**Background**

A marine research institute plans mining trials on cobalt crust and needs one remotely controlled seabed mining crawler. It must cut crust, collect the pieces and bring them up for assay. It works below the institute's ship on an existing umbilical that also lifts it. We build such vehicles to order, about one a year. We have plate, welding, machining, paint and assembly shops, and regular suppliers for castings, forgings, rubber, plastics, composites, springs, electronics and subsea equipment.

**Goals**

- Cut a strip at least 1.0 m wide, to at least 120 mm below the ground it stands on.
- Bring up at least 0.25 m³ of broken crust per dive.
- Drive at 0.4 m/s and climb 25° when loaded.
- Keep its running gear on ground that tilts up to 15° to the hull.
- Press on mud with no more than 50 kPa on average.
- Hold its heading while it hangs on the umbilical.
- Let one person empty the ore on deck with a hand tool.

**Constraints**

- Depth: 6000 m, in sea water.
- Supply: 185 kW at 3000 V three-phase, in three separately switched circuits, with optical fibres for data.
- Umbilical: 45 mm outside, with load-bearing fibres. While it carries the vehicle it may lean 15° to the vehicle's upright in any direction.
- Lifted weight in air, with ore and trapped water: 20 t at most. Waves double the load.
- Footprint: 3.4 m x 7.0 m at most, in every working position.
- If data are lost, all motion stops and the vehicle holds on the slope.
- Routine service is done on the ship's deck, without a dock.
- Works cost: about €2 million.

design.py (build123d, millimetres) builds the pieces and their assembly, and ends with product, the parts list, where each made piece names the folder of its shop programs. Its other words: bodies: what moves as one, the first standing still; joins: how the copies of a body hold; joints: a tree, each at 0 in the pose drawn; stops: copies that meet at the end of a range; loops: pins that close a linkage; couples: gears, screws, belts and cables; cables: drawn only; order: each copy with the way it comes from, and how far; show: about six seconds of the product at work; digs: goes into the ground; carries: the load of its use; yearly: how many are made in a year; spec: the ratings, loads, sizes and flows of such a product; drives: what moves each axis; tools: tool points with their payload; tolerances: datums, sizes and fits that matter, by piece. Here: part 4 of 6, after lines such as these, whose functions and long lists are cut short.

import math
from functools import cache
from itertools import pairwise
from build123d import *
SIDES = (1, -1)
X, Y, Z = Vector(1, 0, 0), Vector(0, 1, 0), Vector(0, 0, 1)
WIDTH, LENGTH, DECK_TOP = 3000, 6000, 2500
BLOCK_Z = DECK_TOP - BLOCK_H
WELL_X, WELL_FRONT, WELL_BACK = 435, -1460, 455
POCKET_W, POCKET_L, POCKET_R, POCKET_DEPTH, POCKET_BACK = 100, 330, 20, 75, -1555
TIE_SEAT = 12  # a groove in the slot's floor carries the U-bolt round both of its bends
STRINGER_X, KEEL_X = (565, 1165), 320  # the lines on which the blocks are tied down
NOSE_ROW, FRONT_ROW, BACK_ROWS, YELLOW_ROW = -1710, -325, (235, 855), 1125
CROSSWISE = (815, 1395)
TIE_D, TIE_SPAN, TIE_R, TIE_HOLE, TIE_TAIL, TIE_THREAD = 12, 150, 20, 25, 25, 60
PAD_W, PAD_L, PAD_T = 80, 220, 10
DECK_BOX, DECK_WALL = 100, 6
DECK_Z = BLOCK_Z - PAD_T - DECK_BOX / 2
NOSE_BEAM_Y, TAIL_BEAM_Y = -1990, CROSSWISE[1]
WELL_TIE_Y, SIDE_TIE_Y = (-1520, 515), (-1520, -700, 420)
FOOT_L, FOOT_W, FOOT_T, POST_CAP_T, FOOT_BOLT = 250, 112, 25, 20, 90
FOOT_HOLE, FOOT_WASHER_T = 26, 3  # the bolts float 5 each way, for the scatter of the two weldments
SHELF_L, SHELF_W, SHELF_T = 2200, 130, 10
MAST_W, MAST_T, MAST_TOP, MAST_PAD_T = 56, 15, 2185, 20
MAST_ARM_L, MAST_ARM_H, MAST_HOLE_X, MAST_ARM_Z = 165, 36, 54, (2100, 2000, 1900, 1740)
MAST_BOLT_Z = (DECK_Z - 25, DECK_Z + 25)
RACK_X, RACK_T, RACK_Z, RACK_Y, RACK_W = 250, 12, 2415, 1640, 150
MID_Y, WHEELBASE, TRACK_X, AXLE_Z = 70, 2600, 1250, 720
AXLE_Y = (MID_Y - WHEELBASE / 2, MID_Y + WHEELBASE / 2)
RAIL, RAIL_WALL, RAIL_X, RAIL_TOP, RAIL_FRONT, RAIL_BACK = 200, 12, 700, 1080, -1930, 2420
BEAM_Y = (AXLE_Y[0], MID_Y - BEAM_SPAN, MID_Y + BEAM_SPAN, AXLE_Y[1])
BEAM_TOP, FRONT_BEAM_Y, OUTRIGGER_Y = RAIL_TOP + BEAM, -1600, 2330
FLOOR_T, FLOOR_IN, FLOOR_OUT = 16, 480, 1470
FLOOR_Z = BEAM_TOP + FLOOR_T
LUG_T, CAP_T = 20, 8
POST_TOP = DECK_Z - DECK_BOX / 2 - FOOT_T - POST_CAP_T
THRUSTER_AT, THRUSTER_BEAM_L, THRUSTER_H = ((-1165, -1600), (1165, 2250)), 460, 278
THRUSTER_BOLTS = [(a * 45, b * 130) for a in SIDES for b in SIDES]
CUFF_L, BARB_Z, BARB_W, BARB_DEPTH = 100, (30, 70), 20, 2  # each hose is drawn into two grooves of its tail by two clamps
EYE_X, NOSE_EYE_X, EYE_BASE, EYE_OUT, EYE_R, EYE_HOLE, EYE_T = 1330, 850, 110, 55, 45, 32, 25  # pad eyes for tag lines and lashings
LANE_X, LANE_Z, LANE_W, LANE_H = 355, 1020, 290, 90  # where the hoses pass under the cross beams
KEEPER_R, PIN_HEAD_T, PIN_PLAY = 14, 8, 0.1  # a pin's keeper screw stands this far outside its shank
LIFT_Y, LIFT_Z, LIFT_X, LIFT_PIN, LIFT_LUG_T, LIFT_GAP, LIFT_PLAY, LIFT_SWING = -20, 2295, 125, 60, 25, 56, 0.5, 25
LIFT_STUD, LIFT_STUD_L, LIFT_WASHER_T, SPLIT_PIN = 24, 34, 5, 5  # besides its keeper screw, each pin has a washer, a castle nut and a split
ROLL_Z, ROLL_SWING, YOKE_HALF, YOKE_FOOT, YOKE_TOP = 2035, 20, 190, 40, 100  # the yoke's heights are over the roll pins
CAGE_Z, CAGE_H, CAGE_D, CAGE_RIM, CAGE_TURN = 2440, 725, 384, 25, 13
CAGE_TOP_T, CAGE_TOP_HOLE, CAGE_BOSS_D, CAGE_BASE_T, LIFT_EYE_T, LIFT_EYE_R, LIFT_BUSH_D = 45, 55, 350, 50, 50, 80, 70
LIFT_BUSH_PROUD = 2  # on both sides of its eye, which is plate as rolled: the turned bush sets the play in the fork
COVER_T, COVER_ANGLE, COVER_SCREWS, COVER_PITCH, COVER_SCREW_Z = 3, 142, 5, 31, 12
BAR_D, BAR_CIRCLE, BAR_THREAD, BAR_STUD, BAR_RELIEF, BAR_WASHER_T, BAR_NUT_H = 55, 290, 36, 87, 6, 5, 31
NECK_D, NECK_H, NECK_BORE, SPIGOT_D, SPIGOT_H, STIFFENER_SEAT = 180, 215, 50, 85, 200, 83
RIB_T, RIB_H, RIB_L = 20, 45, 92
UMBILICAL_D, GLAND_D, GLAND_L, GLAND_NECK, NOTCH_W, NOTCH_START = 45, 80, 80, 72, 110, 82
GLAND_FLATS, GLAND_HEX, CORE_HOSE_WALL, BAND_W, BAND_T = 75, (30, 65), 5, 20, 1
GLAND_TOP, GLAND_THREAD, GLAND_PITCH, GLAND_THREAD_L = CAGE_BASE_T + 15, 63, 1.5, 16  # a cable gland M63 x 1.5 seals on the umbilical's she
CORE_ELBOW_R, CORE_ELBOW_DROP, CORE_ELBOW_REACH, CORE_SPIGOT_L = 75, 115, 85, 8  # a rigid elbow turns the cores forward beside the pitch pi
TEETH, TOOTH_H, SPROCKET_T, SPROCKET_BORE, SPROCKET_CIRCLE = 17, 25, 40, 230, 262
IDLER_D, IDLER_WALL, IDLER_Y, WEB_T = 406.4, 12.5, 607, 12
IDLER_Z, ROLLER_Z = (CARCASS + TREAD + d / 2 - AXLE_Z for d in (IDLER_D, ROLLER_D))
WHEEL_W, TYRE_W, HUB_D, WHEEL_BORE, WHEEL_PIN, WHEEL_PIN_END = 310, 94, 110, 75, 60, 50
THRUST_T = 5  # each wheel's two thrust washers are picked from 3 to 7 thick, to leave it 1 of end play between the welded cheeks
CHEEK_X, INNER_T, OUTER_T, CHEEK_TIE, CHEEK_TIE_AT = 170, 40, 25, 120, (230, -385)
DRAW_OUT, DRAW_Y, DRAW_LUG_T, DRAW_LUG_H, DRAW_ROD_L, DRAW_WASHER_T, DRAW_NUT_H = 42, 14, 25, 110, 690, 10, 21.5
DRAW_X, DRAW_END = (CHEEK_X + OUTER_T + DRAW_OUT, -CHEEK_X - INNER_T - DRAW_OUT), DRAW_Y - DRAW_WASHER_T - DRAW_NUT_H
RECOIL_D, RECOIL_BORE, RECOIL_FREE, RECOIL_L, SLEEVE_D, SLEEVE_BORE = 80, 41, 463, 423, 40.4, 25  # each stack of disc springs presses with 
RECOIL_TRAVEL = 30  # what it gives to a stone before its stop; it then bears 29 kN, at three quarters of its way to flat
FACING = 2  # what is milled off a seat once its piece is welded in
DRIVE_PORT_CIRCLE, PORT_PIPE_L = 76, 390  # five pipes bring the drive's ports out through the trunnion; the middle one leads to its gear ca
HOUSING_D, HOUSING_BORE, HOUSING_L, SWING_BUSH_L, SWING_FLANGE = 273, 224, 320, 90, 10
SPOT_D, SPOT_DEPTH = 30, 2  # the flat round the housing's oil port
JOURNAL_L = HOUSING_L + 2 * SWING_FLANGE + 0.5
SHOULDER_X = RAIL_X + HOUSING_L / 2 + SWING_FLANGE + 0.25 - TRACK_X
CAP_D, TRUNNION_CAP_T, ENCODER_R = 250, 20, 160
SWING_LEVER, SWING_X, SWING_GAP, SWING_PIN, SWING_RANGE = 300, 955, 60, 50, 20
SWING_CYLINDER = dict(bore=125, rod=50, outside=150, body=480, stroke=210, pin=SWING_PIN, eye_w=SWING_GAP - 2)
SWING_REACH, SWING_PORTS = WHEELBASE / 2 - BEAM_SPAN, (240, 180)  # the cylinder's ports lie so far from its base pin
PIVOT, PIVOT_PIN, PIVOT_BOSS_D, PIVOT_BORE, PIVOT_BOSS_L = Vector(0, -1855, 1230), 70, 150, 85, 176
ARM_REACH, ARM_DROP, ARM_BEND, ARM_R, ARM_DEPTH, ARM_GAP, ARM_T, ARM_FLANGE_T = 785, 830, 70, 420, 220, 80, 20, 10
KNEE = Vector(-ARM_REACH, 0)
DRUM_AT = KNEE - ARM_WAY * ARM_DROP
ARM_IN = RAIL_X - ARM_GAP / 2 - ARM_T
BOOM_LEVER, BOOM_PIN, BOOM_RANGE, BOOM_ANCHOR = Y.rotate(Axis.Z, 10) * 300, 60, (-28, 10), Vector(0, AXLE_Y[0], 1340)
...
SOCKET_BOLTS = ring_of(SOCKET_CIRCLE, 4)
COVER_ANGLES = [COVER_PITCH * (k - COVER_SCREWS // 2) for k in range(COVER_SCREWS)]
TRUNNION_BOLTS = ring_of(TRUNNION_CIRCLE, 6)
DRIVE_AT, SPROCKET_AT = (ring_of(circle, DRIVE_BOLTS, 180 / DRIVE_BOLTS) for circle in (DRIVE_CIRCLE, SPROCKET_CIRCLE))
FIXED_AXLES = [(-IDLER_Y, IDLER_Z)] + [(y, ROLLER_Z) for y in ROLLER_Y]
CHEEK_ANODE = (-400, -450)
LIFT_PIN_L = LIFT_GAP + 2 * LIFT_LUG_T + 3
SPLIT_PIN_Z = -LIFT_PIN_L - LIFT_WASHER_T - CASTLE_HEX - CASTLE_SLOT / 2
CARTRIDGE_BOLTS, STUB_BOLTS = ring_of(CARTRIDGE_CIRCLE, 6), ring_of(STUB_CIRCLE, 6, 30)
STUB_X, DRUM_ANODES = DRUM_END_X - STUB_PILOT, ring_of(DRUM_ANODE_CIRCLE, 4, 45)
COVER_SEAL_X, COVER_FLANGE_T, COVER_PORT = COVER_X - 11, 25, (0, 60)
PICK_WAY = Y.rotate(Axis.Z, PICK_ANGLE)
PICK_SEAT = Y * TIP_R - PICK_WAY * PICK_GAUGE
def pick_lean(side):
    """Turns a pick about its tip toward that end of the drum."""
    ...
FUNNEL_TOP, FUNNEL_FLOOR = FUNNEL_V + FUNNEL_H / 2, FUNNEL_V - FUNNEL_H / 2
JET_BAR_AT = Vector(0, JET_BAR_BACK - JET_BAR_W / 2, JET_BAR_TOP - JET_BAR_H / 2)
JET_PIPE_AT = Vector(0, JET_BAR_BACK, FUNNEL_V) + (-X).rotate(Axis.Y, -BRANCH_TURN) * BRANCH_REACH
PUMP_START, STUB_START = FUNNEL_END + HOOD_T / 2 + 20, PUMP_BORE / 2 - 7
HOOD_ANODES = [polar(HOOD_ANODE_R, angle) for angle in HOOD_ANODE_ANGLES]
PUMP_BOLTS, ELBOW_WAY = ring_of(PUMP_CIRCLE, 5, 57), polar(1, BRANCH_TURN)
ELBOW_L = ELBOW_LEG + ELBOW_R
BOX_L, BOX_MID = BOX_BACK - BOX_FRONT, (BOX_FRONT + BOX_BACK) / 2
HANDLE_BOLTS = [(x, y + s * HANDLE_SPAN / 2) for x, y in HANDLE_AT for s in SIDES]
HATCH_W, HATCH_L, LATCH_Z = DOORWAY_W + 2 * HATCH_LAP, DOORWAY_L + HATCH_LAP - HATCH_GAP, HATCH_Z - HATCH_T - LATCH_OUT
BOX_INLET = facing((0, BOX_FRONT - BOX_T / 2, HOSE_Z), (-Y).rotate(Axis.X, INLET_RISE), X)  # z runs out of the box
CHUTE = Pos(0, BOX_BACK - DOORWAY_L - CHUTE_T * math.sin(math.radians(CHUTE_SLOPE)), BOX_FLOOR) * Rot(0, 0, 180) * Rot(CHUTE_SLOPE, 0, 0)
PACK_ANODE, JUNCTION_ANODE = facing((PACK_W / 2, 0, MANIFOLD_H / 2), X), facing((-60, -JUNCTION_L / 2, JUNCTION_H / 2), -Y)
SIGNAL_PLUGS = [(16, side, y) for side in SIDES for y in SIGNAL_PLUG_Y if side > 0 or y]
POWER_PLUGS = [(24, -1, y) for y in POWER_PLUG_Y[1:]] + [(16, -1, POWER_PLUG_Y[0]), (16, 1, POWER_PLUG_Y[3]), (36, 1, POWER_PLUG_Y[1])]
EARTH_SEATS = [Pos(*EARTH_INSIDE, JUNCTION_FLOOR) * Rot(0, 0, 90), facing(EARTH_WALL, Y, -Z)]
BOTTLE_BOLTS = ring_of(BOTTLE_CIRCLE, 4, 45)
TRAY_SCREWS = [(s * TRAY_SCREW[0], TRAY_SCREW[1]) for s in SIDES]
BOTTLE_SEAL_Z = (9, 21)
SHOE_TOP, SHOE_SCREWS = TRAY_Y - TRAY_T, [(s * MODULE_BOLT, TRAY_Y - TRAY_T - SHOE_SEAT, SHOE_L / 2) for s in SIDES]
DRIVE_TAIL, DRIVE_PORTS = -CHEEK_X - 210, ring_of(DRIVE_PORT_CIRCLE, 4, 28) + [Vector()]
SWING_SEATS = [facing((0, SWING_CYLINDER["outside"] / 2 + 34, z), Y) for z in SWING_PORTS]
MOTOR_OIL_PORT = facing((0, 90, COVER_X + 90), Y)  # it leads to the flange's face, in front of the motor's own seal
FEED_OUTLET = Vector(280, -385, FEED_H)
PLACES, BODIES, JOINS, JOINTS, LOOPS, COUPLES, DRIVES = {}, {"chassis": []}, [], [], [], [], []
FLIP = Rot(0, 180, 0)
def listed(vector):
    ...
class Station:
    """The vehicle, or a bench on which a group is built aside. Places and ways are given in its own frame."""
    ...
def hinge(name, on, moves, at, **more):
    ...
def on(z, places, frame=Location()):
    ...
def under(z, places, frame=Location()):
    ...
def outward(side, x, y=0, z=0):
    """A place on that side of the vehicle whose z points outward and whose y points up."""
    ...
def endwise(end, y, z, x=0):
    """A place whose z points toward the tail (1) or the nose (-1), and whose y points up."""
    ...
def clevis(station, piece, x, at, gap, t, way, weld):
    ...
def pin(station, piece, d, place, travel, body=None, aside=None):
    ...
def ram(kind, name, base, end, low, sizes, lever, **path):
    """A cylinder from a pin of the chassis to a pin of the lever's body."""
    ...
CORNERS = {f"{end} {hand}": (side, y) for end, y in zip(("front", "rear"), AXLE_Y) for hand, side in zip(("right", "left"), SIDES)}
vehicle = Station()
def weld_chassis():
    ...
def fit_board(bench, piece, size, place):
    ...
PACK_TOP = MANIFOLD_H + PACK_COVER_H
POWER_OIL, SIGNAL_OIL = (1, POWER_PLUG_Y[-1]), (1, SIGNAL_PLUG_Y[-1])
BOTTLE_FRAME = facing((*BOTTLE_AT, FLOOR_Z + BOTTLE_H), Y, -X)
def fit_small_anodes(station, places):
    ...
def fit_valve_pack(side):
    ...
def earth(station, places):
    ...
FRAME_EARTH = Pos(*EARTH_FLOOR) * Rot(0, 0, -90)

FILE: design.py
def fit_junction_box(piece, terminals, at, plugs, oil, earths=()):
    frame = Pos(*at, FLOOR_Z)
    bench = vehicle.bench(frame)
    bench.put(piece, Pos())
    bench.put(terminals, Pos(0, 0, JUNCTION_FLOOR))
    bench.insert("Screw M4x12", on(JUNCTION_FLOOR + 4, [(0, s * TERMINAL_BOLT) for s in SIDES]), 120)
    earth(bench, earths)
    for d, fitting in ((16, "Connector"), (24, "Power connector"), (36, "Umbilical gland")):
        bench.insert(fitting, [outward(side, JUNCTION_W / 2, y, CASE_PLUG_Z) for size, side, y in plugs if size == d and (side, y) != oil], 30)
    bench.insert("Hose end M16", [outward(oil[0], JUNCTION_W / 2, oil[1], CASE_PLUG_Z)], 30)
    bench.put("Junction seal", Pos(), travel=20)
    bench.put("Junction lid", Pos(0, 0, JUNCTION_H))
    bench.insert("Screw M8x25", on(JUNCTION_H + JUNCTION_LID_T, JUNCTION_SCREWS))
    bench.insert("Bleed plug", on(JUNCTION_H + JUNCTION_LID_T, [BLEED_AT]), 20)
    fit_small_anodes(bench, [JUNCTION_ANODE])
    vehicle.fit(bench, piece.lower())
    vehicle.insert("Bolt M8x30", under(-FLOOR_T, JUNCTION_BOLTS, frame), 45, aside=X * -math.copysign(480, at[0]))


def fit_leak_probe(station, place):
    station.insert("Leak probe", [place], 20)
    station.insert("Screw M4x12", [place * Pos(0, 0, PROBE_T)], 20)


def fit_bottle():
    bench = vehicle.bench(BOTTLE_FRAME)
    bench.put("Bottle tube", Pos())
    cap = bench.bench()
    cap.put("Connector cap", Pos())
    for z in BOTTLE_SEAL_Z:
        cap.put("Bottle seal", Pos(0, 0, z), travel=40)
    cap.insert("Connector", under(-BOTTLE_CAP_T, BOTTLE_PLUGS), 30)
    fit_leak_probe(cap, Pos(*PROBE_AT, BOTTLE_SPIGOT))
    tray = cap.bench(Pos(0, 0, BOTTLE_SPIGOT))
    tray.put("Tray", facing((0, 0, 0), -X, Z))
    fit_board(tray, "Control board", CONTROL_SIZE, facing((0, TRAY_Y, CONTROL_Z), Y, X))
    tray.put("Tray guide", Pos(0, 0, TRAY_L), travel=50)
    tray.insert("Screw M6x16", under(TRAY_L - TRAY_T, TRAY_SCREWS), 20)
    fit_leak_probe(tray, Pos(*PROBE_AT, TRAY_L) * FLIP)
    cap.fit(tray, "electronics tray", Z, 100)
    cap.insert("Screw M6x16", on(BOTTLE_SPIGOT + TRAY_T, TRAY_SCREWS), 20)
    for name, (z, _, _) in MODULES.items():
        shoe = Pos(0, 0, BOTTLE_SPIGOT + z - SHOE_L / 2)
        cap.put(name, facing((0, TRAY_Y, BOTTLE_SPIGOT + z), Y, X), Y, 100)
        cap.put("Heat shoe", shoe, -Y, 100)
        cap.insert("Screw M4x20", [shoe * facing(at, -Y) for at in SHOE_SCREWS], 70)
    bench.fit(cap, "connector end", -Z, 700)
    cap = bench.bench(Pos(0, 0, BOTTLE_L) * FLIP)
    cap.put("Blind cap", Pos())
    for z in BOTTLE_SEAL_Z:
        cap.put("Bottle seal", Pos(0, 0, z), travel=40)
    cap.insert("Relief valve", under(-BOTTLE_CAP_T, [RELIEF_AT]), 30)
    bench.fit(cap, "blind end", Z, 100)
    bench.insert("Screw M10x60", under(-BOTTLE_CAP_T, BOTTLE_BOLTS) + on(BOTTLE_L + BOTTLE_CAP_T, BOTTLE_BOLTS), 80)
    for y in SADDLE_Y:
        vehicle.put("Bottle saddle", BOTTLE_FRAME * Pos(0, 0, y - SADDLE_T / 2))
    vehicle.fit(bench, "bottle")
    for y in SADDLE_Y:
        top = Pos(BOTTLE_AT[0], BOTTLE_AT[1] + y, FLOOR_Z + BOTTLE_H + CLAMP_R) * Rot(0, 0, 90)
        vehicle.put("Bottle clamp", top, travel=400)
        vehicle.insert("Lock nut M12", under(BEAM_TOP, about(BOTTLE_AT, [(s * CLAMP_R, y) for s in SIDES])), 40)

DOOR_EDGE = Vector(BOX_BACK - HATCH_GAP - HINGE_Y, HINGE_OUT - HATCH_T)  # swung right over, the door's far edge meets the chines
DOOR_SWING = math.floor(1800 + 10 * (DOOR_EDGE.get_angle(X) + math.degrees(math.asin((HINGE_OUT + BOX_T) / DOOR_EDGE.length)))) / 10


def fit_door(box, frame):
    hatch = box.put("Box hatch", Pos(0, BOX_BACK - HATCH_GAP - HATCH_L / 2, HATCH_Z - HATCH_T), -Z, 100, "door")
    box.put("Door staple", facing((0, BOX_BACK - HATCH_GAP, HATCH_Z - HATCH_T), -Y, -X), -Z, 100, "door", weld=hatch)
    for s in SIDES:
        leaf, flap = box.unit(("Hinge leaf", "Hinge flap"), facing((s * HINGE_X, HINGE_Y, HATCH_Z - HINGE_OUT), -X, Y), (None, "door"), -Z, 100)
        JOINS.extend([[leaf, frame, "weld"], [flap, hatch, "weld"]])
    seat = endwise(1, BOX_BACK + BOX_T, LATCH_Z)
    box.put("Door pin", seat, Y, LATCH_L + 10, "door pin")
    JOINTS.append({"name": "door pin", "type": "screw", "on": "chassis", "moves": "door pin", "at": listed(seat.position), "axis": [0, 1, 0], "pitch": PITCH[LATCH_PIN],
                   "range": [0, LATCH_TURN], "comes_out": True})
    hinge("box door", "chassis", "door", (0, HINGE_Y, HATCH_Z - HINGE_OUT), axis=[-1, 0, 0], range=[0, DOOR_SWING], holds_by=["Door pin-1", "Door staple-1"], after={"door pin": LATCH_TURN})


BOX_BEND = BOX_INLET * Pos(0, 0, INLET_OUT) * Rot(0, 0, 180 - ORE_BEND_ROLL)
ORE_TAIL = Pos(ORE_BEND_R, 0) * Rot(0, ORE_BEND, 0) * Pos(-ORE_BEND_R, 0)  # from a bend's start to its end
ORE_MOUTH = ORE_TAIL * Pos(0, 0, BOX_TAIL_L)


def fit_ore_tail(station, place, pipe):
    bend = station.put("Ore bend", place, place.z_axis.direction, weld=pipe)
    mouth = place * ORE_MOUTH
    way = mouth.z_axis.direction
    tail = station.put("Box hose tail", place * ORE_TAIL, way, weld=bend)
    clamp_hose(station, "Ore hose clamp", tail, mouth.position, way, X.cross(way))


def fit_ore_box():
    bench = vehicle.bench()
    frame = bench.put("Door frame", Pos(0, BOX_BACK, HATCH_Z))
    halves = [bench.put("Hopper half", facing((0, y, 0), -Y * s, X * s), weld=frame) for s, y in zip(SIDES, (BOX_BACK, BOX_FRONT))]
    front = bench.put("Box front", facing((0, BOX_FRONT, 0), -Y, X), -Y, weld=halves)
    screen = bench.put("Box screen", endwise(1, BOX_BACK, 0), Y, weld=[*halves, frame])
    chute = bench.put("Box chute", CHUTE, travel=1000, weld=[*halves, frame, front])
    bench.put("Screen panel", endwise(-1, BOX_BACK, DRAIN_SCREEN_AT[1]), travel=900, weld=screen)
    bench.put("Box baffle", endwise(1, BAFFLE_Y, sum(BAFFLE_Z) / 2), travel=400, weld=halves)
    for x, z in SCREEN_AT:
        bench.put("Screen panel", endwise(-1, BOX_BACK, z, x), travel=400, weld=screen)
    way = BOX_INLET.z_axis.direction
    inlet = bench.put("Box inlet", BOX_INLET * Pos(0, 0, -INLET_IN), way, 600, weld=[front, chute])
    fit_ore_tail(bench, BOX_BEND, inlet)
    back = BOX_BACK + BOX_T
    vanes = [bench.put("Diffuser vane", Pos(s * 150, back + (DIFFUSER_DEPTH - DIFFUSER_T / 2) / 2, DIFFUSER_Z[0] + 140) * Rot(0, s * 70, 0), Y, weld=screen) for s in SIDES]
    duct = bench.put("Diffuser duct", Pos(0, back, DIFFUSER_Z[0]), Y, weld=[screen, *vanes])
    bench.put("Diffuser roof", Pos(0, back, DIFFUSER_Z[1]), weld=[duct, screen])
    fit_door(bench, frame)
    fit_anodes(bench, [outward(s, BOX_X + BOX_T / 2, y, z) for s in SIDES for z, y in BOX_ANODES])
    vehicle.fit(bench, "ore box", Y, 1400)
    vehicle.insert("Bolt M12x25", on(BOX_TOP, [(s * BOX_BOLT_X, y) for s in SIDES for y in BOX_BOLT_Y]))
    lid = vehicle.bench(Pos(0, BOX_MID, BOX_TOP))
    lid.put("Box lid", Pos())
    lid.insert("Lid handle", on(LID_T + HANDLE_H, HANDLE_AT))
    for piece, z in (("Lid washer", 0), ("Bolt M8x30", -LID_WASHER_T)):
        lid.insert(piece, under(z, HANDLE_BOLTS), 40)
    vehicle.fit(lid, "box lid", travel=300)
    for piece, z in (("Lid washer", 0), ("Bolt M8x25", LID_WASHER_T)):
        vehicle.insert(piece, on(BOX_TOP + LID_T + z, [(s * LID_BOLT_X, y) for s in SIDES for y in BOX_BOLT_Y]), 40)


def fit_anodes(station, places, aside=None):
    station.insert("Anode", places, 50, aside=aside)
    station.insert("Screw M12x25", [place * Pos(0, 0, FLANGE_T) for place in places], 70, aside=aside)


def fit_sensor(station, pieces, d, place):
    station.unit(pieces, place, (None, None), place.z_axis.direction, 250)
    station.insert("Bolt M8x16", on(8, pod_bolts(d), place), 25)


def clamp_hose(station, piece, spigot, mouth, way, across):
    for end in (FLIP, Pos()):
        station.put(piece, facing(Vector(mouth) - way * CUFF_L / 2, way, across) * end, way, 2 * CUFF_L, clamp=spigot)


def fit_machinery():
    for piece, at, bolts in (("Power unit", POWER_UNIT_AT, POWER_UNIT_BOLTS), ("Feed pump", FEED_PUMP_AT, FEED_PUMP_BOLTS), ("Transformer", TRANSFORMER_AT, TRANSFORMER_BOLTS)):
        vehicle.put(piece, Pos(*at, FLOOR_Z), travel=800)
        vehicle.insert("Bolt M16x40", on(FLOOR_Z + MACHINE_FOOT_T, about(at, bolts)), 45)
    clamp_hose(vehicle, "Feed hose clamp", "Feed pump-1", Vector(*FEED_PUMP_AT, FLOOR_Z) + FEED_OUTLET, X, Y)
    for s in SIDES:
        fit_valve_pack(s)
        spots = [(s * COMPENSATOR_X, y) for y in (*COMPENSATOR_Y, GEAR_OIL_Y)] + [DRUM_OIL_AT] * (s > 0)
        anodes = [(s * x, y) for x, y in ANODE_AT]
        vehicle.insert("Compensator", on(FLOOR_Z, spots), 600)
        vehicle.insert("Anode", on(FLOOR_Z, anodes))
        vehicle.insert("Screw M12x25", on(FLOOR_Z + FLANGE_T, anodes + [(x + a * COMPENSATOR_BOLT, y) for x, y in spots for a in SIDES]), 35)
    fit_junction_box("Power box", "Power terminal block", POWER_BOX_AT, POWER_PLUGS, POWER_OIL, EARTH_SEATS)
    earth(vehicle, [Pos(*POWER_BOX_AT, FLOOR_Z) * FRAME_EARTH])
    fit_junction_box("Signal box", "Terminal rail", SIGNAL_BOX_AT, SIGNAL_PLUGS, SIGNAL_OIL)
    fit_bottle()
    fit_sensor(vehicle, ["Depth sensor"], PROBE_D, Pos(*DEPTH_AT, FLOOR_Z))
    fit_sensor(vehicle, ["Turbidity sensor"], PROBE_D, Pos(*TURBIDITY_AT, FLOOR_Z))
    vehicle.put("Doppler log", Pos(*DOPPLER_AT, BEAM_TOP), -Z)
    vehicle.insert("Bolt M8x30", on(FLOOR_Z, about(DOPPLER_AT, [(0, s * DOPPLER_BOLT) for s in SIDES])))
    for end, at, side in zip(("front", "rear"), THRUSTER_AT, (-1, 1)):
        place = outward(side, abs(at[0]), at[1], FLOOR_Z + THRUSTER_H)
        pair = vehicle.unit(("Thruster", "Propeller"), place, (None, f"{end} propeller"), travel=600)
        for s in SIDES:
            vehicle.insert("Bolt M12x25", on(FLOOR_Z + FLANGE_T, about(at, [(x, y) for x, y in THRUSTER_BOLTS if y * s > 0])), 35, aside=Y * s * 140)
        hinge(f"{end} thruster", "chassis", f"{end} propeller", place.position)
        DRIVES.append({"joint": f"{end} thruster", "by": pair, "rated": 130, "peak": 150, "speed": 6000})


def fit_wheel(unit, name, y, z, way):
    bench = unit.bench(upright(0, y, z), name)
    if z == ROLLER_Z:
        body = tyre = bench.put("Road wheel", Pos(0, 0, -WHEEL_W / 2))
    else:
        body = bench.put("Idler hub", Pos(0, 0, -WHEEL_W / 2))
        for end in (Pos(), FLIP):
            web = bench.put("Idler web", end * Pos(0, 0, (WHEEL_W - TYRE_W - WEB_T) / 2), end.z_axis.direction, weld=body)
            tyre = bench.put("Idler tyre", end * Pos(0, 0, WHEEL_W / 2 - TYRE_W), end.z_axis.direction, weld=web)
    for end in (Pos(), FLIP):
        bench.put("Wheel bush", end * Pos(0, 0, WHEEL_W / 2), end.z_axis.direction, 90, press=body)
    unit.fit(bench, name, way, 500)
    unit.step([unit.copy("Thrust washer", outward(s, CHEEK_X - THRUST_T, y, z)) for s in SIDES], way, 200)
    hinge(name, unit.body, name, unit.point((0, y, z)))
    return tyre


def fit_track(corner):
    side, y = CORNERS[corner]
    body, drive = f"{corner} track frame", f"{corner} drive"
    unit = vehicle.bench(Pos(side * TRACK_X, y, AXLE_Z) * Rot(0, 0, 90 - 90 * side), body)
    hinge(f"{corner} swing", "chassis", body, (side * RAIL_X, y, AXLE_Z), range=[-SWING_RANGE, SWING_RANGE])
    inner = unit.put("Inner cheek", upright(-CHEEK_X - INNER_T))
    trunnion = unit.put("Trunnion", upright(SHOULDER_X - JOURNAL_L), -X, weld=inner)
    for start in (SWING_GAP / 2, -SWING_GAP / 2 - LUG_T):
        unit.put("Swing lever", upright(SWING_X - TRACK_X + start, 0, SWING_LEVER), -X, 550, weld=trunnion)
    ties = [unit.put("Cheek tie", upright(-CHEEK_X, s * CHEEK_TIE_AT[0], CHEEK_TIE_AT[1]), X, weld=inner) for s in SIDES]
    outer = unit.put("Outer cheek", upright(CHEEK_X), X, weld=ties)
    for s, x, plate_name in zip(SIDES, DRAW_X, (outer, inner)):
        for piece, at_y in (("Draw lug", DRAW_Y), ("Recoil stop", DRAW_END - RECOIL_TRAVEL - DRAW_LUG_T)):
            unit.put(piece, facing((x, at_y, IDLER_Z), Y, X * s), X * s, weld=plate_name)
    bench = unit.bench(upright())
    pair = bench.unit(("Travel drive", "Drive hub"), Pos(), (None, f"{corner} sprocket"))
    bench.insert("Port pipe", under(DRIVE_TAIL, DRIVE_PORTS), 30)
    unit.fit(bench, drive, X, 1050)
    unit.insert("Screw M16x65", under(-CHEEK_X - INNER_T, DRIVE_AT, upright()), 70)
    sprocket = unit.put("Sprocket", upright(-SPROCKET_T / 2), X, body=f"{corner} sprocket")
    unit.insert("Screw M16x65", on(SPROCKET_T / 2, SPROCKET_AT, upright()), 80, f"{corner} sprocket")
    hinge(drive, body, f"{corner} sprocket", unit.frame.position)
    DRIVES.append({"joint": drive, "by": pair, "rated": 4500, "peak": 5000, "speed": 125, "brake": True})
    wheels = {}
    for k, (at_y, at_z) in enumerate(FIXED_AXLES + [(IDLER_Y, IDLER_Z)], 1):
        name = f"{corner} wheel {k}"
        wheels[name] = fit_wheel(unit, name, at_y, at_z, -Z)
        if (at_y, at_z) in FIXED_AXLES:
            unit.put("Wheel axle", upright(-CHEEK_X, at_y, at_z), X, 420)
            unit.put("Axle washer", outward(-1, CHEEK_X + INNER_T, at_y, at_z), -X, 30)
            unit.insert("Bolt M16x35", [outward(-1, CHEEK_X + INNER_T + CAP_T, at_y, at_z)], 45)
    # Each draw rod is screwed through the axle and locked by a nut. Two more nuts clamp the sleeve on it, and the rear one meets the stop.
    on_rod = lambda x, at_y: facing((x, at_y, IDLER_Z), Y, Z)
    seat = DRAW_Y + DRAW_LUG_T + RECOIL_L
    for s, x in zip(SIDES, DRAW_X):
        unit.put("Recoil spring", on_rod(x, seat - RECOIL_L), X * s, 100)
        unit.put("Recoil sleeve", on_rod(x, DRAW_Y), Y, 500)
    unit.put("Tension axle", upright(0, IDLER_Y, IDLER_Z), X, 560)
    for s, x in zip(SIDES, DRAW_X):
        for piece, at_y in (("Washer M24", DRAW_Y - DRAW_WASHER_T), ("Nut M24", DRAW_END), ("Washer M24", seat), ("Nut M24", seat + DRAW_WASHER_T),
                            ("Nut M24", IDLER_Y - (WHEEL_PIN - PIN_PLAY) / 2 - DRAW_NUT_H)):
            unit.put(piece, on_rod(x, at_y), X * s, 100)
        unit.insert("Draw rod", [on_rod(x, DRAW_END)], DRAW_ROD_L + 10)
    unit.put("Anode", upright(CHEEK_X + OUTER_T, *CHEEK_ANODE), X, 60)
    unit.insert("Screw M12x35", [upright(CHEEK_X + OUTER_T + FLANGE_T, *CHEEK_ANODE)])
    vehicle.fit(unit, f"{corner} track unit", X * side, 1000)
    cap = unit.frame * outward(-1, JOURNAL_L - SHOULDER_X)
    vehicle.put("Trunnion cap", cap, -X * side, 60, body)
    vehicle.insert("Screw M12x40", on(TRUNNION_CAP_T, TRUNNION_BOLTS, cap), 100, body, -Z * 600)
    seat = Pos(side * RAIL_X, 0) * outward(-side, RAIL / 2 + LUG_T, y, AXLE_Z)
    vehicle.put("Swing encoder", seat, -X * side, 100)
    vehicle.insert("Bolt M8x25", on(8, ENCODER_BOLTS, seat), 160)
    inward = 1 if y < MID_Y else -1
    end = Vector(side * SWING_X, y, AXLE_Z + SWING_LEVER)
    base = end + Y * inward * SWING_REACH
    pair = ram("Swing", corner, base, end, SWING_CYLINDER["stroke"] / 2, SWING_CYLINDER, body, path=[[0, 0, -140], [0, inward * 200, 0], [0, 0, -200], [-side * 100, 0, 0], [0, 0, -600]])
    DRIVES.append({"joint": f"{corner} swing", "by": pair, "rated": 53000, "peak": 60000, "speed": 5, "brake": True})  # holding valves
    for at, owner in ((base, None), (end, body)):
        pin(vehicle, "Swing pin", SWING_PIN, outward(side, SWING_X + SWING_GAP / 2 + LUG_T, at.Y, at.Z), 130, owner)
    track = vehicle.copy("Rubber track", unit.frame * upright(), body)
    vehicle.step([track], in_place="wound")  # it is endless, and is levered on with the draw rods run back
    COUPLES.extend({"follows": name, "drive": drive, "between": [tyre, sprocket], "belt": track} for name, tyre in wheels.items())


DRUM_CENTRE = PIVOT + Vector(0, DRUM_AT.X, DRUM_AT.Y)
HOOD_FRAME = Pos(DRUM_CENTRE) * Rot(HOOD_TILT, 0, 0)
PUMP_FRAME = facing((0, PUMP_START, FUNNEL_V), Y, X) * Rot(0, 0, -BRANCH_TURN)
PUMP_BEND = PUMP_FRAME * Pos(0, 0, PUMP_L) * Rot(0, 0, 180 + BRANCH_TURN - ORE_BEND_ROLL)
JET_PUMP, FEED_MOUTH = HOOD_FRAME * PUMP_FRAME, ELBOW_WAY * (STUB_START + ELBOW_L) + Z * (INLET_Z + ELBOW_L + INLET_L)
LINK_X, LINK_TOP, LINK_FOOT = MOUTH_X - LEVEL_GAP / 2, *(at + Vector(0, LEVEL_AT.X, LEVEL_AT.Y) for at in (PIVOT, DRUM_CENTRE))
KNEE_WAY = polar(1, ARM_BEND / 2)
GUIDES = [(Vector(-400, 0), X), (KNEE + KNEE_WAY.cross(Z) * ARM_R * (1 / KNEE_WAY.X - 1), KNEE_WAY)]  # on each arm: place, and the way back to the pivot
BOOM_END = PIVOT + Vector(0, BOOM_LEVER.X, BOOM_LEVER.Y)
BOOM_LOW = 147


def build_hood():
    hood, level = Station(HOOD_FRAME, "hood"), Rot(-HOOD_TILT, 0, 0)
    jets = hood.put("Jet bar", upright(*JET_BAR_AT - X * MOUTH_X))
    hood.put("Jet pipe", facing(JET_PIPE_AT, Y), Y, weld=jets)
    scraper = hood.put("Scraper", Rot(SCRAPER_RAKE, 0, 0) * Pos(0, SCRAPER_EDGE, SCRAPER_V - SCRAPER_T), -Y, weld=jets)
    base = hood.put("Funnel floor", Pos(0, 0, FUNNEL_FLOOR - HOOD_T), Y, weld=jets)
    wall = hood.put("Funnel wall", Pos(0, 0, FUNNEL_FLOOR), weld=base)
    bars = [hood.put("Mouth bar", upright(MOUTH_PITCH * (k - (MOUTH_BARS - 1) / 2) - MOUTH_T / 2), weld=[scraper, jets, base]) for k in range(MOUTH_BARS)]
    rod = hood.put("Mouth rod", upright(-MOUTH_X, *MOUTH_ROD_AT), X, 1200, weld=bars)
    roof = hood.put("Funnel roof", Pos(0, 0, FUNNEL_TOP), weld=[wall, *bars])
    cowl = hood.put("Cowl", level * upright(-HOOD_X), weld=roof)
    on_pin = lambda s, x: level * upright(s * (x + LUG_T / 2) - LUG_T / 2, LEVEL_AT.X, LEVEL_AT.Y)
    tie = hood.put("Hood tube", level * upright(-HOOD_X - HOOD_SIDE_T / 2, HOOD_TUBE_AT.X, HOOD_TUBE_AT.Y), Y)
    for s, x in zip(SIDES, (HOOD_X, -HOOD_X - HOOD_SIDE_T)):
        hood.put("Hood lug", on_pin(s, MOUTH_X - LEVEL_GAP - LUG_T), X * s, weld=tie)
        hood.put("Hood cheek", on_pin(s, MOUTH_X), X * s, weld=[scraper, jets, base, wall, rod, roof, cowl, tie])
        side = hood.put("Hood side", level * upright(x), X * s, weld=[cowl, tie])
        hood.put("Hood bush", level * outward(s, HOOD_X + HOOD_SIDE_T), X * s, 40, press=side)  # the sides are bored in line once the hood is welded
        fit_anodes(hood, [level * facing((s * (HOOD_X + HOOD_SIDE_T), at.X, at.Y), X * s) for at in HOOD_ANODES])
    hood.put("Jet nozzle", PUMP_FRAME * Pos(0, 0, -20), Y, weld=wall)
    pump = hood.bench(PUMP_FRAME)
    casing = pump.put("Jet pump body", Pos())
    bend = pump.put("Pump elbow", facing(ELBOW_WAY * STUB_START + Z * INLET_Z, ELBOW_WAY, Z), ELBOW_WAY, weld=casing)
    inlet = pump.put("Pump inlet", Pos(FEED_MOUTH - Z * INLET_L), weld=bend)
    clamp_hose(pump, "Feed hose clamp", inlet, FEED_MOUTH, Z, Z.cross(ELBOW_WAY))
    branch = pump.put("Pump branch", facing((-STUB_START, 0, INLET_Z), -X, -Z), -X, weld=casing)
    fit_ore_tail(pump, PUMP_FRAME.inverse() * PUMP_BEND, casing)
    pump.put("Pipe coupling", Pos(-BRANCH_REACH, 0, INLET_Z - BRANCH_L - (COUPLING_GAP + COUPLING_L) / 2), -Z, 80, clamp=[branch, "Jet pipe-1"])
    hood.fit(pump, "jet pump", Y, 300)
    for seat in on(16, PUMP_BOLTS, PUMP_FRAME):
        hood.insert("Screw M10x35", [seat], 40, aside=(seat.position - PUMP_FRAME.position) * 2)
    return hood


def build_drum():
    drum = Station(upright(*DRUM_CENTRE), "drum")
    shell = drum.put("Drum shell", Pos(0, 0, -DRUM_L / 2))
    for end in (Pos(), FLIP):
        drum.put("Drum end", end * Pos(0, 0, DRUM_END_X + FACING - DRUM_END_T), end.z_axis.direction, weld=shell)
    steps = [k - (PICKS - 1) / 2 for k in range(PICKS)]  # two chevrons, whose outer picks lead and feed the cuttings to the middle
    lacing = [("Pick holder", 0, Rot(0, 0, 180 * (k % 2) + PICK_TURN * abs(step)) * Pos(0, 0, PICK_STEP * step)) for k, step in enumerate(steps)]
    lacing += [(f"{hand} gauge holder", s, Rot(0, 0, angle) * Pos(0, 0, s * x)) for hand, s in zip(("Right", "Left"), SIDES) for x, angle in GAUGE_PICKS]
    holders = [drum.put(piece, place, place.y_axis.direction, 150, weld=shell) for piece, _, place in lacing]
    for (_, side, place), holder in zip(lacing, holders):
        seat = place * pick_lean(side) * facing(PICK_SEAT, PICK_WAY)
        drum.put("Pick", seat, seat.z_axis.direction, 100, press=holder)  # its spring sleeve grips the bore, and it turns in the sleeve
    fit_small_anodes(drum, [seat for end in (Pos(), FLIP) for seat in on(DRUM_END_X + FACING, DRUM_ANODES, end)])
    return drum


def fit_link(side, name):
    """It hangs on the chassis, and the hood's fork slides over its foot as the boom comes in."""
    way = (LINK_FOOT - LINK_TOP).normalized()
    bench = vehicle.bench(facing(LINK_TOP + X * (side * LINK_X - LEVEL_T / 2), X, way), name)
    link = bench.put("Hood link", Pos())
    for x in (0, DRUM_AT.length):
        bench.put("Link bush", Pos(x, 0), travel=50, press=link)
    vehicle.fit(bench, name, -Y, 800)
    pin(vehicle, "Link pin", LEVEL_PIN, facing(LINK_TOP + X * side * (LINK_X - LEVEL_GAP / 2 - LUG_T), -X * side, -Y * side), 100, aside=-Z * 600)
    hinge(name, "chassis", name, LINK_TOP + X * side * LINK_X)
    LOOPS.append({"between": [name, "hood"], "at": listed(LINK_FOOT + X * side * LINK_X), "axis": [1, 0, 0]})


def fit_face_seal(bench, housing, turn):
    """The toric ring is pushed past the housing's lip with its iron ring, which it carries clear of the floor."""
    place = Pos(0, 0, SEAL_X) * turn
    ring, toric = bench.copy("Face seal ring", place), bench.copy("Toric ring", place * Pos(0, 0, TORIC_BACK))
    bench.step([ring, toric], -turn.z_axis.direction, 120)
    JOINS.append([toric, housing, "press"])

def fit_boom():
    boom = vehicle.bench(body="boom")
    hinge("boom lift", "chassis", "boom", PIVOT, range=list(BOOM_RANGE))
    hinge("cutter", "boom", "drum", DRUM_CENTRE)
    hinge("hood", "boom", "hood", DRUM_CENTRE)
    tubes = [boom.copy("Boom tube", upright(-ARM_IN, PIVOT.Y + at.X, PIVOT.Z + at.Y)) for at in BOOM_TUBE_AT]
    bosses = {}
    for s in SIDES:
        arm = boom.bench(Pos(s * RAIL_X, 0) * upright(*PIVOT))
        start = {end: (end - 1) * ARM_T / 2 + end * ARM_GAP / 2 for end in SIDES}
        first = arm.put("Boom cheek", Pos(0, 0, start[-s]))
        flanges = [arm.put(piece, Pos(0, 0, -ARM_GAP / 2), Z * s, weld=first) for piece in ("Upper flange", "Lower flange")]
        cheeks = [first, arm.put("Boom cheek", Pos(0, 0, start[s]), Z * s, weld=flanges)]
        bosses[s] = arm.put("Pivot boss", Pos(0, 0, -PIVOT_BOSS_L / 2), weld=cheeks)
        arm.put("Drum boss", Pos(DRUM_AT) * (Pos() if s > 0 else FLIP) * Pos(0, 0, DRUM_BOSS_X[0] - RAIL_X), Z * s, weld=cheeks)
        for at, way in GUIDES:
            arm.put("Hose guide", facing(at + Z * s * (ARM_GAP / 2 + ARM_T), way, Z.cross(way) * s), Z * s, weld=cheeks[1])
        boom.fit(arm, f"arm {s:+}", X * s)
        JOINS.extend([name, first, "weld"] for name in tubes)
        if s > 0:
            boom.step(tubes, -X)
    for s in SIDES:  # the bosses are bored in line once the boom is welded
        for end in SIDES:
            boom.put("Pivot bush", Pos(s * RAIL_X, 0) * outward(end, PIVOT_BOSS_L / 2, PIVOT.Y, PIVOT.Z), X * end, 90, press=bosses[s])
    boom.fit(build_hood(), "hood", Y, 1600)
    for s in SIDES:
        fit_anodes(boom, [facing(PIVOT + Vector(s * ARM_IN, *ARM_ANODE), -X * s)], Z * 500)
        boom.put("Hood shim", outward(s, DRUM_BOSS_X[0] - HOOD_SHIM_T, DRUM_CENTRE.Y, DRUM_CENTRE.Z), -Y)
    boom.fit(build_drum(), "drum", (-Y).rotate(Axis.X, 20), 1100)
    for s in SIDES:
        axis, way = outward(s, 0, DRUM_CENTRE.Y, DRUM_CENTRE.Z), X * s
        bench = boom.bench(axis, "drum")
        stub = bench.put("Stub shaft", Pos())
        bench.put("Stub plug", Pos(0, 0, STUB_X - CAP_T), -Z, weld=stub)
        boom.fit(bench, f"stub shaft {s:+}", way, 250)
        boom.insert("Screw M20x50", on(STUB_X + 25, STUB_BOLTS, axis), 220, "drum")
        bench = boom.bench(axis, "drum")
        collar = bench.put("Seal collar", Pos())
        fit_face_seal(bench, collar, FLIP)
        boom.fit(bench, f"seal collar {s:+}", way, 150)
        JOINS.append([collar, stub, "press"])
        bench = boom.bench(axis)
        cartridge = bench.put("Bearing cartridge", Pos())
        fit_face_seal(bench, cartridge, Pos())
        bench.put("Seal shim", Pos(0, 0, DRUM_BOSS_X[1]), -Z, 200)
        boom.fit(bench, f"cartridge {s:+}", way, 200)
        if s > 0:
            boom.put("Locating ring", axis * Pos(0, 0, BEARING_X - BEARING_FLOAT), way, 120)
        rings = boom.unit(("Bearing outer ring", "Bearing inner ring"), axis * Pos(0, 0, BEARING_X), ("boom", "drum"), way, 120)
        JOINS.append([rings[1], stub, "press"])
        boom.put("Circlip", axis * Pos(0, 0, BEARING_X + BEARING_W), way, 60, "drum", snap=stub)  # spread with pliers over the shaft's end
        bench = boom.bench(axis)
        if s > 0:
            pair = bench.unit(("Cutter motor", "Cutter motor shaft"), Pos(), ("boom", "drum"))
            bench.insert("Hose end M16", [MOTOR_OIL_PORT], 30)
            DRIVES.append({"joint": "cutter", "by": pair, "rated": 2000, "peak": 2800, "speed": 750})
        else:
            bench.put("Bearing cover", Pos())
            bench.insert("Hose end M16", on(COVER_X + COVER_FLANGE_T, [COVER_PORT]), 30)
        bench.put("Cover seal", Pos(0, 0, COVER_SEAL_X), -Z, 130)
        boom.fit(bench, f"drum end {s:+}", way, 200)
        boom.insert("Screw M16x80", on(COVER_X + COVER_FLANGE_T, CARTRIDGE_BOLTS, axis), 360)
    vehicle.fit(boom, "boom", -Y, 1200)
    for s, hand in zip(SIDES, ("right", "left")):
        pin(vehicle, "Pivot pin", PIVOT_PIN, outward(s, RAIL_X + RAIL / 2 + LUG_T, PIVOT.Y, PIVOT.Z), 260)
        pair = ram("Boom", f"{hand} boom", BOOM_ANCHOR + X * s * RAIL_X, BOOM_END + X * s * RAIL_X, BOOM_LOW, BOOM_CYLINDER, "boom")
        pin(vehicle, "Boom pin", BOOM_PIN, outward(s, RAIL_X + ARM_GAP / 2 + LUG_T, BOOM_ANCHOR.Y, BOOM_ANCHOR.Z), 140)
        pin(vehicle, "Boom pin", BOOM_PIN, outward(s, RAIL_X + ARM_GAP / 2 + ARM_T, BOOM_END.Y, BOOM_END.Z), 140, "boom")
        pin(vehicle, "Link pin", LEVEL_PIN, outward(s, MOUTH_X + LUG_T, LINK_FOOT.Y, LINK_FOOT.Z), 100, "hood")
    # Both cylinders lift together, and their holding valves are the brake
    DRIVES.append({"joint": "boom lift", "by": pair, "rated": 55000, "peak": 62000, "speed": 10, "brake": True})


SHELF_Z, MAST_Y = DECK_Z - DECK_BOX / 2 - SHELF_T, NOSE_BEAM_Y - DECK_BOX / 2 - MAST_PAD_T
NOSE_POD_PLACES = [Pos(x, NOSE_BEAM_Y, SHELF_Z) * FLIP for _, x in NOSE_PODS]
TAIL_POD_PLACES = [Pos(x, RACK_Y + y, RACK_Z + SHELF_T) for _, x, y in TAIL_PODS]
SONAR_PLACE = facing((0, MAST_Y - MAST_T, MAST_ARM_Z[-1]), -Y, X)
POD_PIECES = {CAMERA_D: ["Camera", "Camera port"], LAMP_D: ["Lamp", "Lamp window"], TRANSPONDER_D: ["Transponder"], BEACON_D: ["Beacon"]}


def weld_deck_frame(station):
    """Returns the member under each tie-down, by its x and y."""
    deck, half = station.bench(Pos(0, 0, DECK_Z)), DECK_BOX / 2
    along = lambda piece, x, y, weld: deck.put(piece, facing((x, y + half, 0), Y, X), weld=weld)
    nose = deck.put("Nose beam", upright(-DECK_L / 2, NOSE_BEAM_Y))
    stringers = {s * x: along("Stringer", s * x, NOSE_BEAM_Y, nose) for s in SIDES for x in STRINGER_X}
    tail = deck.put("Tail beam", upright(-DECK_L / 2, TAIL_BEAM_Y), Y, weld=stringers.values())
    ties = [deck.put("Well tie", upright(half - STRINGER_X[0], y), weld=[stringers[s * STRINGER_X[0]] for s in SIDES]) for y in WELL_TIE_Y]
    members, arms = {}, []
    for s in SIDES:
        members |= {(s * x, y): stringers[s * x] for x in STRINGER_X for y in (NOSE_ROW, FRONT_ROW, *BACK_ROWS)}
        members[s * KEEL_X, NOSE_ROW] = along("Nose stringer", s * KEEL_X, NOSE_BEAM_Y, [nose, ties[0]])
        members[s * KEEL_X, YELLOW_ROW] = along("Tail stringer", s * KEEL_X, WELL_TIE_Y[1], [tail, ties[1]])
        members[s * CROSSWISE[0], CROSSWISE[1]] = tail
        for y in SIDE_TIE_Y:
            deck.put("Side tie", outward(s, STRINGER_X[0] + half, y), weld=[stringers[s * x] for x in STRINGER_X])
        for y in BEAM_Y:
            deck.put("Deck foot", Pos(s * STRINGER_X[1], y, -half - FOOT_T), -Z, weld=stringers[s * STRINGER_X[1]])
        deck.put("Pad eye", facing((s * NOSE_EYE_X, NOSE_BEAM_Y - half, -EYE_T / 2), Z, -X), -Y, weld=nose)
        arms.append(deck.put("Rack arm", upright(s * RACK_X - RACK_T / 2, TAIL_BEAM_Y + half), Y, weld=tail))
    deck.put("Tail shelf", Pos(0, RACK_Y, RACK_Z - DECK_Z), weld=arms)
    deck.put("Lamp shelf", Pos(0, NOSE_BEAM_Y, SHELF_Z - DECK_Z), -Z, weld=nose)
    deck.put("Mast pad", facing((0, NOSE_BEAM_Y - half, 0), -Y, X), -Y, weld=nose)
    station.fit(deck, "deck frame")
    return members


def fit_deck():
    """Frame, sensors and blocks are put together aside, and lowered onto the posts."""
    deck = vehicle.bench()
    members = weld_deck_frame(deck)
    deck.put("Sensor mast", facing((0, MAST_Y, DECK_Z), -Y, X), -Y)
    deck.insert("Bolt M12x30", [facing((0, MAST_Y - MAST_T, z), -Y) for z in MAST_BOLT_Z])
    deck.put("Sonar", SONAR_PLACE, -Y)
    deck.insert("Screw M12x25", on(10, [(s * MAST_HOLE_X, 0) for s in SIDES], SONAR_PLACE), 35)
    for (d, *_), place in zip(NOSE_PODS + TAIL_PODS, NOSE_POD_PLACES + TAIL_POD_PLACES):
        fit_sensor(deck, POD_PIECES[d], d, place)
    seats = {at: Pos(*at) * Rot(0, 0, 90 * (at[1] == CROSSWISE[1])) for at in members}
    for at, seat in seats.items():
        deck.put("Block pad", seat * Pos(0, 0, BLOCK_Z - PAD_T), travel=50, glue=members[at])
    for hand, side in (("Right", 1), ("Left", -1), ("Centre", 0)):
        for end, way in (("nose", -1), ("tail", 1)):
            bench = deck.bench()
            block = bench.put(f"{hand} {end} block", Pos(0, 0, BLOCK_Z))
            for (x, y), seat in seats.items():
                if (x > WELL_X) - (x < -WELL_X) == side and y * way > 0:
                    bench.put("Slotted fitting", seat * Pos(0, 0, DECK_TOP - POCKET_DEPTH * (y == NOSE_ROW)), travel=100, glue=block)  # bedded in sealant
            deck.fit(bench, f"{hand.lower()} {end} block", travel=700)
    for bolt, depth in (("Long U-bolt", 0), ("Short U-bolt", POCKET_DEPTH)):
        deck.insert(bolt, [seat * Pos(0, 0, DECK_TOP - depth + TIE_SEAT + TIE_D / 2) for at, seat in seats.items() if (at[1] == NOSE_ROW) == bool(depth)], 800)
    deck.insert("Lock nut M12", [nut for seat in seats.values() for nut in under(DECK_Z - DECK_BOX / 2, legs(0, 0), seat)], 30)
    vehicle.fit(deck, "deck", travel=1000)
    for s in SIDES:
        for y in BEAM_Y:
            for x, _ in FOOT_BOLTS:
                for piece, z in (("Foot washer", POST_TOP), ("Bolt M16x45", POST_TOP - FOOT_WASHER_T)):
                    vehicle.insert(piece, under(z, [(s * STRINGER_X[1] + x, y)]), 50, aside=Y * math.copysign(110, y - 1000))


def lift_pin(place, way_out, body=None):
    """Washer and nut are held behind the fork, and the pin is screwed into them."""
    seat = place * Pos(0, 0, -LIFT_PIN_L) * FLIP * Rot(0, 0, 90)
    for piece, z in (("Lift washer", 0), ("Castle nut", LIFT_WASHER_T)):
        vehicle.put(piece, seat * Pos(0, 0, z), way_out, 400, body)
    pin(vehicle, "Lift pin", LIFT_PIN, place, 160, body)
    shank = f"Lift pin-{len(PLACES['Lift pin'])}"
    across = place * facing((0, 0, SPLIT_PIN_Z), X, Y)
    vehicle.put("Split pin", across, across.z_axis.direction, 60, body, stake=shank)


def fit_yoke():
    yoke = vehicle.bench(body="yoke")
    seats = [endwise(s, LIFT_Y + s * (LIFT_X - LIFT_EYE_T / 2), ROLL_Z) for s in SIDES]
    first = yoke.put("Yoke plate", seats[0])
    lugs = [name for s in SIDES for name in clevis(yoke, "Yoke lug", s * LIFT_X, Vector(0, LIFT_Y, LIFT_Z), LIFT_GAP, LIFT_LUG_T, Z, first)]
    for seat, eye_plate in zip(seats, (first, yoke.put("Yoke plate", seats[1], -Z, weld=lugs))):
        yoke.put("Lift bush", seat * Pos(0, 0, -LIFT_BUSH_PROUD), seat.z_axis.direction, 70, press=eye_plate)
    vehicle.fit(yoke, "yoke")
    for s in SIDES:
        lift_pin(endwise(s, LIFT_Y + s * (LIFT_X + LIFT_GAP / 2 + LIFT_LUG_T), ROLL_Z), Z)
    hinge("termination roll", "chassis", "yoke", (0, LIFT_Y, ROLL_Z), axis=[0, 1, 0], range=[-ROLL_SWING, ROLL_SWING], holds_by="load")


CORE_WAY = (-Y).rotate(Axis.Z, CAGE_TURN)
CORE_ELBOW = facing((0, LIFT_Y, CAGE_Z - GLAND_HEX[1]), -Z, CORE_WAY)
CORE_TAIL = CORE_ELBOW * facing((CORE_ELBOW_REACH, 0, CORE_ELBOW_DROP), X, Y)


def fit_termination():
    """The umbilical's pull sets both hinges of the gimbal."""
    fit_yoke()
    whole = vehicle.bench(Pos(0, LIFT_Y, CAGE_Z), "termination")
    turn = Rot(0, 0, CAGE_TURN)
    base = whole.put("Cage base", turn)
    for s in SIDES:
        place = upright(s * LIFT_X - LIFT_EYE_T / 2, 0, LIFT_Z - CAGE_Z)
        eye_plate = whole.put("Cage lug", place, -Z, weld=base)
        whole.put("Lift bush", place * Pos(0, 0, -LIFT_BUSH_PROUD), X * s, 70, press=eye_plate)
    gland = whole.put("Gland", turn, -Z, weld=base)
    bend = whole.put("Core elbow", whole.frame.inverse() * CORE_ELBOW, -Z, weld=gland)
    outlet = whole.frame.inverse() * CORE_TAIL
    tail = whole.put("Core hose tail", outlet, CORE_WAY, weld=bend)
    for piece, z in (("Hose band", 0), ("Core hose clamp", BAND_W)):
        whole.put(piece, outlet * Pos(0, 0, z), CORE_WAY, 100, clamp=tail)
    whole.insert("Cable gland", [turn * Pos(0, 0, GLAND_TOP)], 30)
    whole.insert("Cage bar", on(CAGE_BASE_T, BAR_AT, turn))
    head = whole.bench(turn * Pos(0, 0, CAGE_H))
    top = head.put("Cage top", Pos(0, 0, -CAGE_TOP_T))
    neck = head.put("Neck", Pos(), weld=top)
    for angle in range(0, 360, 90):
        head.put("Neck rib", Rot(0, 0, angle) * facing((NECK_D / 2, RIB_T / 2, 0), -Y, X), polar(1, angle), weld=[top, neck])
    head.put("Potting socket", Pos(0, 0, -CAGE_TOP_T), -Z)
    head.insert("Screw M12x35", under(-CAGE_TOP_T - 20, SOCKET_BOLTS))
    whole.fit(head, "cage head", travel=500)
    whole.insert("Washer M36", on(CAGE_H, BAR_AT, turn))
    whole.insert("Nut M36", on(CAGE_H + BAR_WASHER_T, BAR_AT, turn))
    for half in (CAGE_TURN, CAGE_TURN + 180):
        whole.put("Cage cover", Rot(0, 0, half), polar(1, half))
        whole.insert("Screw M6x12", [facing(polar(CAGE_D / 2 + COVER_T, half + angle) + Z * z, polar(1, half + angle))
                                     for angle in COVER_ANGLES for z in (COVER_SCREW_Z, CAGE_H - COVER_SCREW_Z)], 25)
    whole.put("Bend stiffener", Pos(0, 0, CAGE_H + NECK_H), press=neck)
    vehicle.fit(whole, "termination")
    for s in SIDES:
        lift_pin(outward(s, LIFT_X + LIFT_GAP / 2 + LIFT_LUG_T, LIFT_Y, LIFT_Z), Y, "yoke")
    hinge("termination", "yoke", "termination", (0, LIFT_Y, LIFT_Z), range=[-LIFT_SWING, LIFT_SWING], holds_by="load")


weld_chassis()
fit_machinery()
for side, name in zip(SIDES, ("right link", "left link")):
    fit_link(side, name)
for name in CORNERS:
    fit_track(name)
fit_ore_box()
fit_boom()



CABLES = []
BEND = 3.4  # radius of the bends in leads and in the compensators' soft tubes, in diameters
LEAD, WIRE, EARTH, CORES, POWER_LEAD, DRAIN, RAM_HOSE, MOTOR_HOSE, CUTTER_HOSE, MAIN_HOSE = 10, 4, 6, 7, 26, 12, 16, 20, 32, 48
FEED_HOSE = 85
HOSE_BEND = {  # the radius on which each hose's axis is laid
    DRAIN: 85,  # EN 857 1SC, DN 6, least radius 75
    RAM_HOSE: 100,  # EN 857 2SC, DN 8, least radius 85
    MOTOR_HOSE: 145,  # EN 857 2SC, DN 12, least radius 130
    CUTTER_HOSE: 280,  # EN 856 R12, DN 19, least radius 240
    MAIN_HOSE: 460,  # EN 856 R12, DN 31, least radius 420
    UMBILICAL_D: 230,  # the cores' oil-filled hose, with a wire helix, least radius 175
    FEED_HOSE: 480,  # water hose with a helix, least radius 340
}
BUNDLE = (MOTOR_HOSE, MOTOR_HOSE, DRAIN, LEAD)
# Each run is tied to the frame every 300, but for its free length at a joint, with rubber where it meets an edge


def run(d, *corners, finish="black rubber", frame=Location(), body="chassis", lead_in=()):
    """A cable along a line of corners, bent at each. A body's name among them carries the corners after it, and a number is their radius; lead_in lists (body, point, way) before the first."""
    points, through, radius = [], [], HOSE_BEND.get(d, BEND * d)
    for corner in corners:
        if isinstance(corner, str):
            body = corner
        elif isinstance(corner, (int, float)):
            radius = corner
        else:
            points.append((body, (frame * Pos(Vector(corner))).position, radius))
    ways = [(b - a).normalized() for (_, a, _), (_, b, _) in pairwise(points)]
    stations = [*lead_in, (*points[0][:2], ways[0])]
    for (owner, corner, radius), a, b in zip(points[1:], ways, ways[1:]):
        back = radius * math.tan(math.radians(a.get_angle(b) / 2))
        stations += [(owner, corner - a * back, a), (owner, corner + b * back, b)]
    for owner, point, way in stations + [(*points[-1][:2], ways[-1])]:
        if not through or (point - Vector(through[-1][1])).length > d / 2:
            through.append([owner, listed(point), listed(way)])
    CABLES.append({"d": d, "finish": finish, "through": through})


def fit_elbow(m, port, way, toward, body=None, aside=None):
    """A hose end of 90 degrees on a port that looks that way, turned toward its hose's next corner. Returns its mouth."""
    _, reach, leg = HOSE_ELBOWS[m]
    place = facing(port, way, way.cross(Vector(toward) - port).cross(way))
    vehicle.insert(f"Hose elbow M{m}", [place], 30, body, aside)
    return (place * Pos(leg, 0, reach)).position


def pack_ports(side, station, plug):
    """The mouths of a station's ports A, B and drain, and of a connector, each counted from the front."""
    y = PACK_AT[1] + side * (STATION_Y[::side][station] + WORK_PORT_Y)
    x = side * (PACK_AT[0] - PACK_W / 2)
    return [Vector(x - side * HOSE_END_L[m], y, FLOOR_Z + z) for m, z in zip([WORK_PORTS[::side][station]] * 2 + [16], (*WORK_PORT_Z, DRAIN_Z))] + [pack_plug(side, plug)]


def pack_plug(side, plug):
    return Vector(side * (PACK_AT[0] - PACK_W / 2 - 55), PACK_AT[1] + side * PACK_PLUG_Y[::side][plug], FLOOR_Z + PACK_TOP - CASE_PLUG_Z)


def box_plug(at, side, y, length=55):
    return Vector(at[0] + side * (JUNCTION_W / 2 + length), at[1] + y, FLOOR_Z + CASE_PLUG_Z)


def bottle_plug(k):
    return (BOTTLE_FRAME * Pos(*BOTTLE_PLUGS[k], -BOTTLE_CAP_T - 55)).position


def plumb_track(corner):
    """The drive's hoses, its encoder lead and the oil line of its gear case end on its port pipes, outside the trunnion's cap.
    Elbows turn the hoses into the plane of the swing, which then bends them and doesn't twist them."""
    (s, axle), body = CORNERS[corner], f"{corner} track frame"
    front = axle < MID_Y
    inward = 1 if front else -1
    end, low, high = TRACK_X + DRIVE_TAIL - PORT_PIPE_L, LANE_Z - 20, LANE_Z + 25
    reach = HOSE_ELBOWS[18][1]
    plane = s * (end - reach)
    pipes = [Vector(s * end, axle + s * at.X, AXLE_Z + at.Y) for at in DRIVE_PORTS[:-1]]
    far, near, socket, drain = sorted(pipes, key=lambda at: (at.Z < AXLE_Z, at.Y * inward))
    *ports, plug = pack_ports(s, *((1, 1) if front else (5, 5)))
    for port, pipe, d, x, (back, z) in zip(ports, (far, near, drain), BUNDLE, (372, 400, 422), ((135, low + 15), (330, 810), (330, 730))):
        if front:
            corners = [(plane, port.Y, port.Z)] + [(plane, port.Y, RAIL_TOP), (plane, axle + 150, AXLE_Z + 80)] * (d == DRAIN)
        else:
            corners = [(s * x, port.Y, port.Z), (s * x, port.Y, low), (s * x, axle - back - 220, low), (plane, axle - back, z)]
        run(d, port, *corners, body, fit_elbow(18, pipe, -X * s, corners[-1], body))
    middle, straight = Vector(s * end, axle, AXLE_Z), -X * s * HOSE_END_L[18]
    vehicle.insert("Hose end M18", [facing(pipe, -X * s) for pipe in (socket, middle)], 30, body)
    x, z = (s * 380, high) if front else (s * 280, low)
    run(LEAD, plug, (x, plug.Y, plug.Z), (x, plug.Y, z), (x, socket.Y, z), body, (x, socket.Y, socket.Z), socket + straight)
    base, top, barrel = axle + inward * SWING_REACH, AXLE_Z + SWING_LEVER + SWING_SEATS[0].position.Y, f"{corner} barrel"
    *ports, oil, plug = pack_ports(s, *((2, 2) if front else (4, 4)))
    for port, x, along, aside in zip(ports, (630, 660) if front else (442, 462), SWING_PORTS, (60, 115)):
        seat, z = Vector(s * SWING_X, base - inward * along, top), top + reach
        corners = [(s * x, port.Y + aside, z)] if front else [(s * x, port.Y, high), (s * x, seat.Y, high), (s * 640, seat.Y, z)]
        run(RAM_HOSE, port, (s * x, port.Y, port.Z), *corners, barrel, fit_elbow(18, seat, Z, corners[-1], barrel, -X * s * 600))
    mouth = Vector(s * RAIL_X, axle + inward * (HOUSING_D / 2 - SPOT_DEPTH + 55), AXLE_Z)
    x, y, z = s * 560, mouth.Y + inward * 100, RAIL_TOP - 30
    run(DRAIN, oil, (x, oil.Y, oil.Z), (x, oil.Y, z), *[(x, y, z)] * (not front), (x, y, AXLE_Z + 80), (mouth.X, y, AXLE_Z), mouth)
    x, z, face = s * (265 if front else 295), AXLE_Z + ENCODER_R + 10, s * (RAIL_X - RAIL / 2 - LUG_T - 70)
    run(LEAD, plug, (x, plug.Y, plug.Z), (x, plug.Y, high), (x, axle, high), *[(face - s * 40, axle, high + 25), (face - s * 40, axle, z)] if front else [(x, axle, z)], (face, axle, z))
    top, level, x, drop = Vector(s * COMPENSATOR_X, GEAR_OIL_Y - 7 * inward, FLOOR_Z + 420), FLOOR_Z + 500, s * 335, AXLE_Y[1] - 115 - 15 * inward
    lane = [(x, drop, low), (x, -780, low), (s * 395, axle, LANE_Z), (s * 395, axle, AXLE_Z)] if front else [(x, drop, AXLE_Z), (x, axle, AXLE_Z)]
    run(LEAD, top, (top.X, top.Y, level), (s * 1240 + s * 7 * inward, top.Y - 140, level), (s * 600, top.Y - 140, level), (x, drop, level), *lane, middle + straight, finish="clear")


def plumb_thrusters():
    z, (front, rear) = FLOOR_Z + THRUSTER_H, THRUSTER_AT
    for port, d, x, k, over in zip(pack_ports(-1, 3, 3), BUNDLE, (610, 585, 563, 720), (0, 1, 2, -1), (180, 205, 227, 30)):
        level, out, y = z + 25 * k, front[0] - 175 - 30 * min(k, 1), port.Y - 65 * (d > LEAD)
        run(d, port, (-x, port.Y, port.Z), (-x, y, z + over), (out, y, z + over), (out, front[1] + 250, level), (out, front[1] + math.sqrt(65**2 - (25 * k) ** 2), level))
    for port, d, x, k in zip(pack_ports(1, 3, 3), BUNDLE, (320, 345, 230, 250), (1, 0, 3, 2)):
        level, y, out, drop = FLOOR_Z + 50 + 25 * k, 1080 - 30 * k, rear[0] + 235 - 30 * k, port.Y + 35 * (d == DRAIN)
        aside = [(port.X - 60, port.Y, port.Z), (port.X - 160, drop, port.Z)] * (d == DRAIN)
        run(d, port, *aside, (x, drop, port.Z), (x, drop, LANE_Z + 10), (x, y - 200, LANE_Z + 10), (x, y, level), (510, y + 200, level), (510, 1975, level),
            (1100 - 25 * k, 1975, level), (out, 1975, z), (out, rear[1] - 65, z))
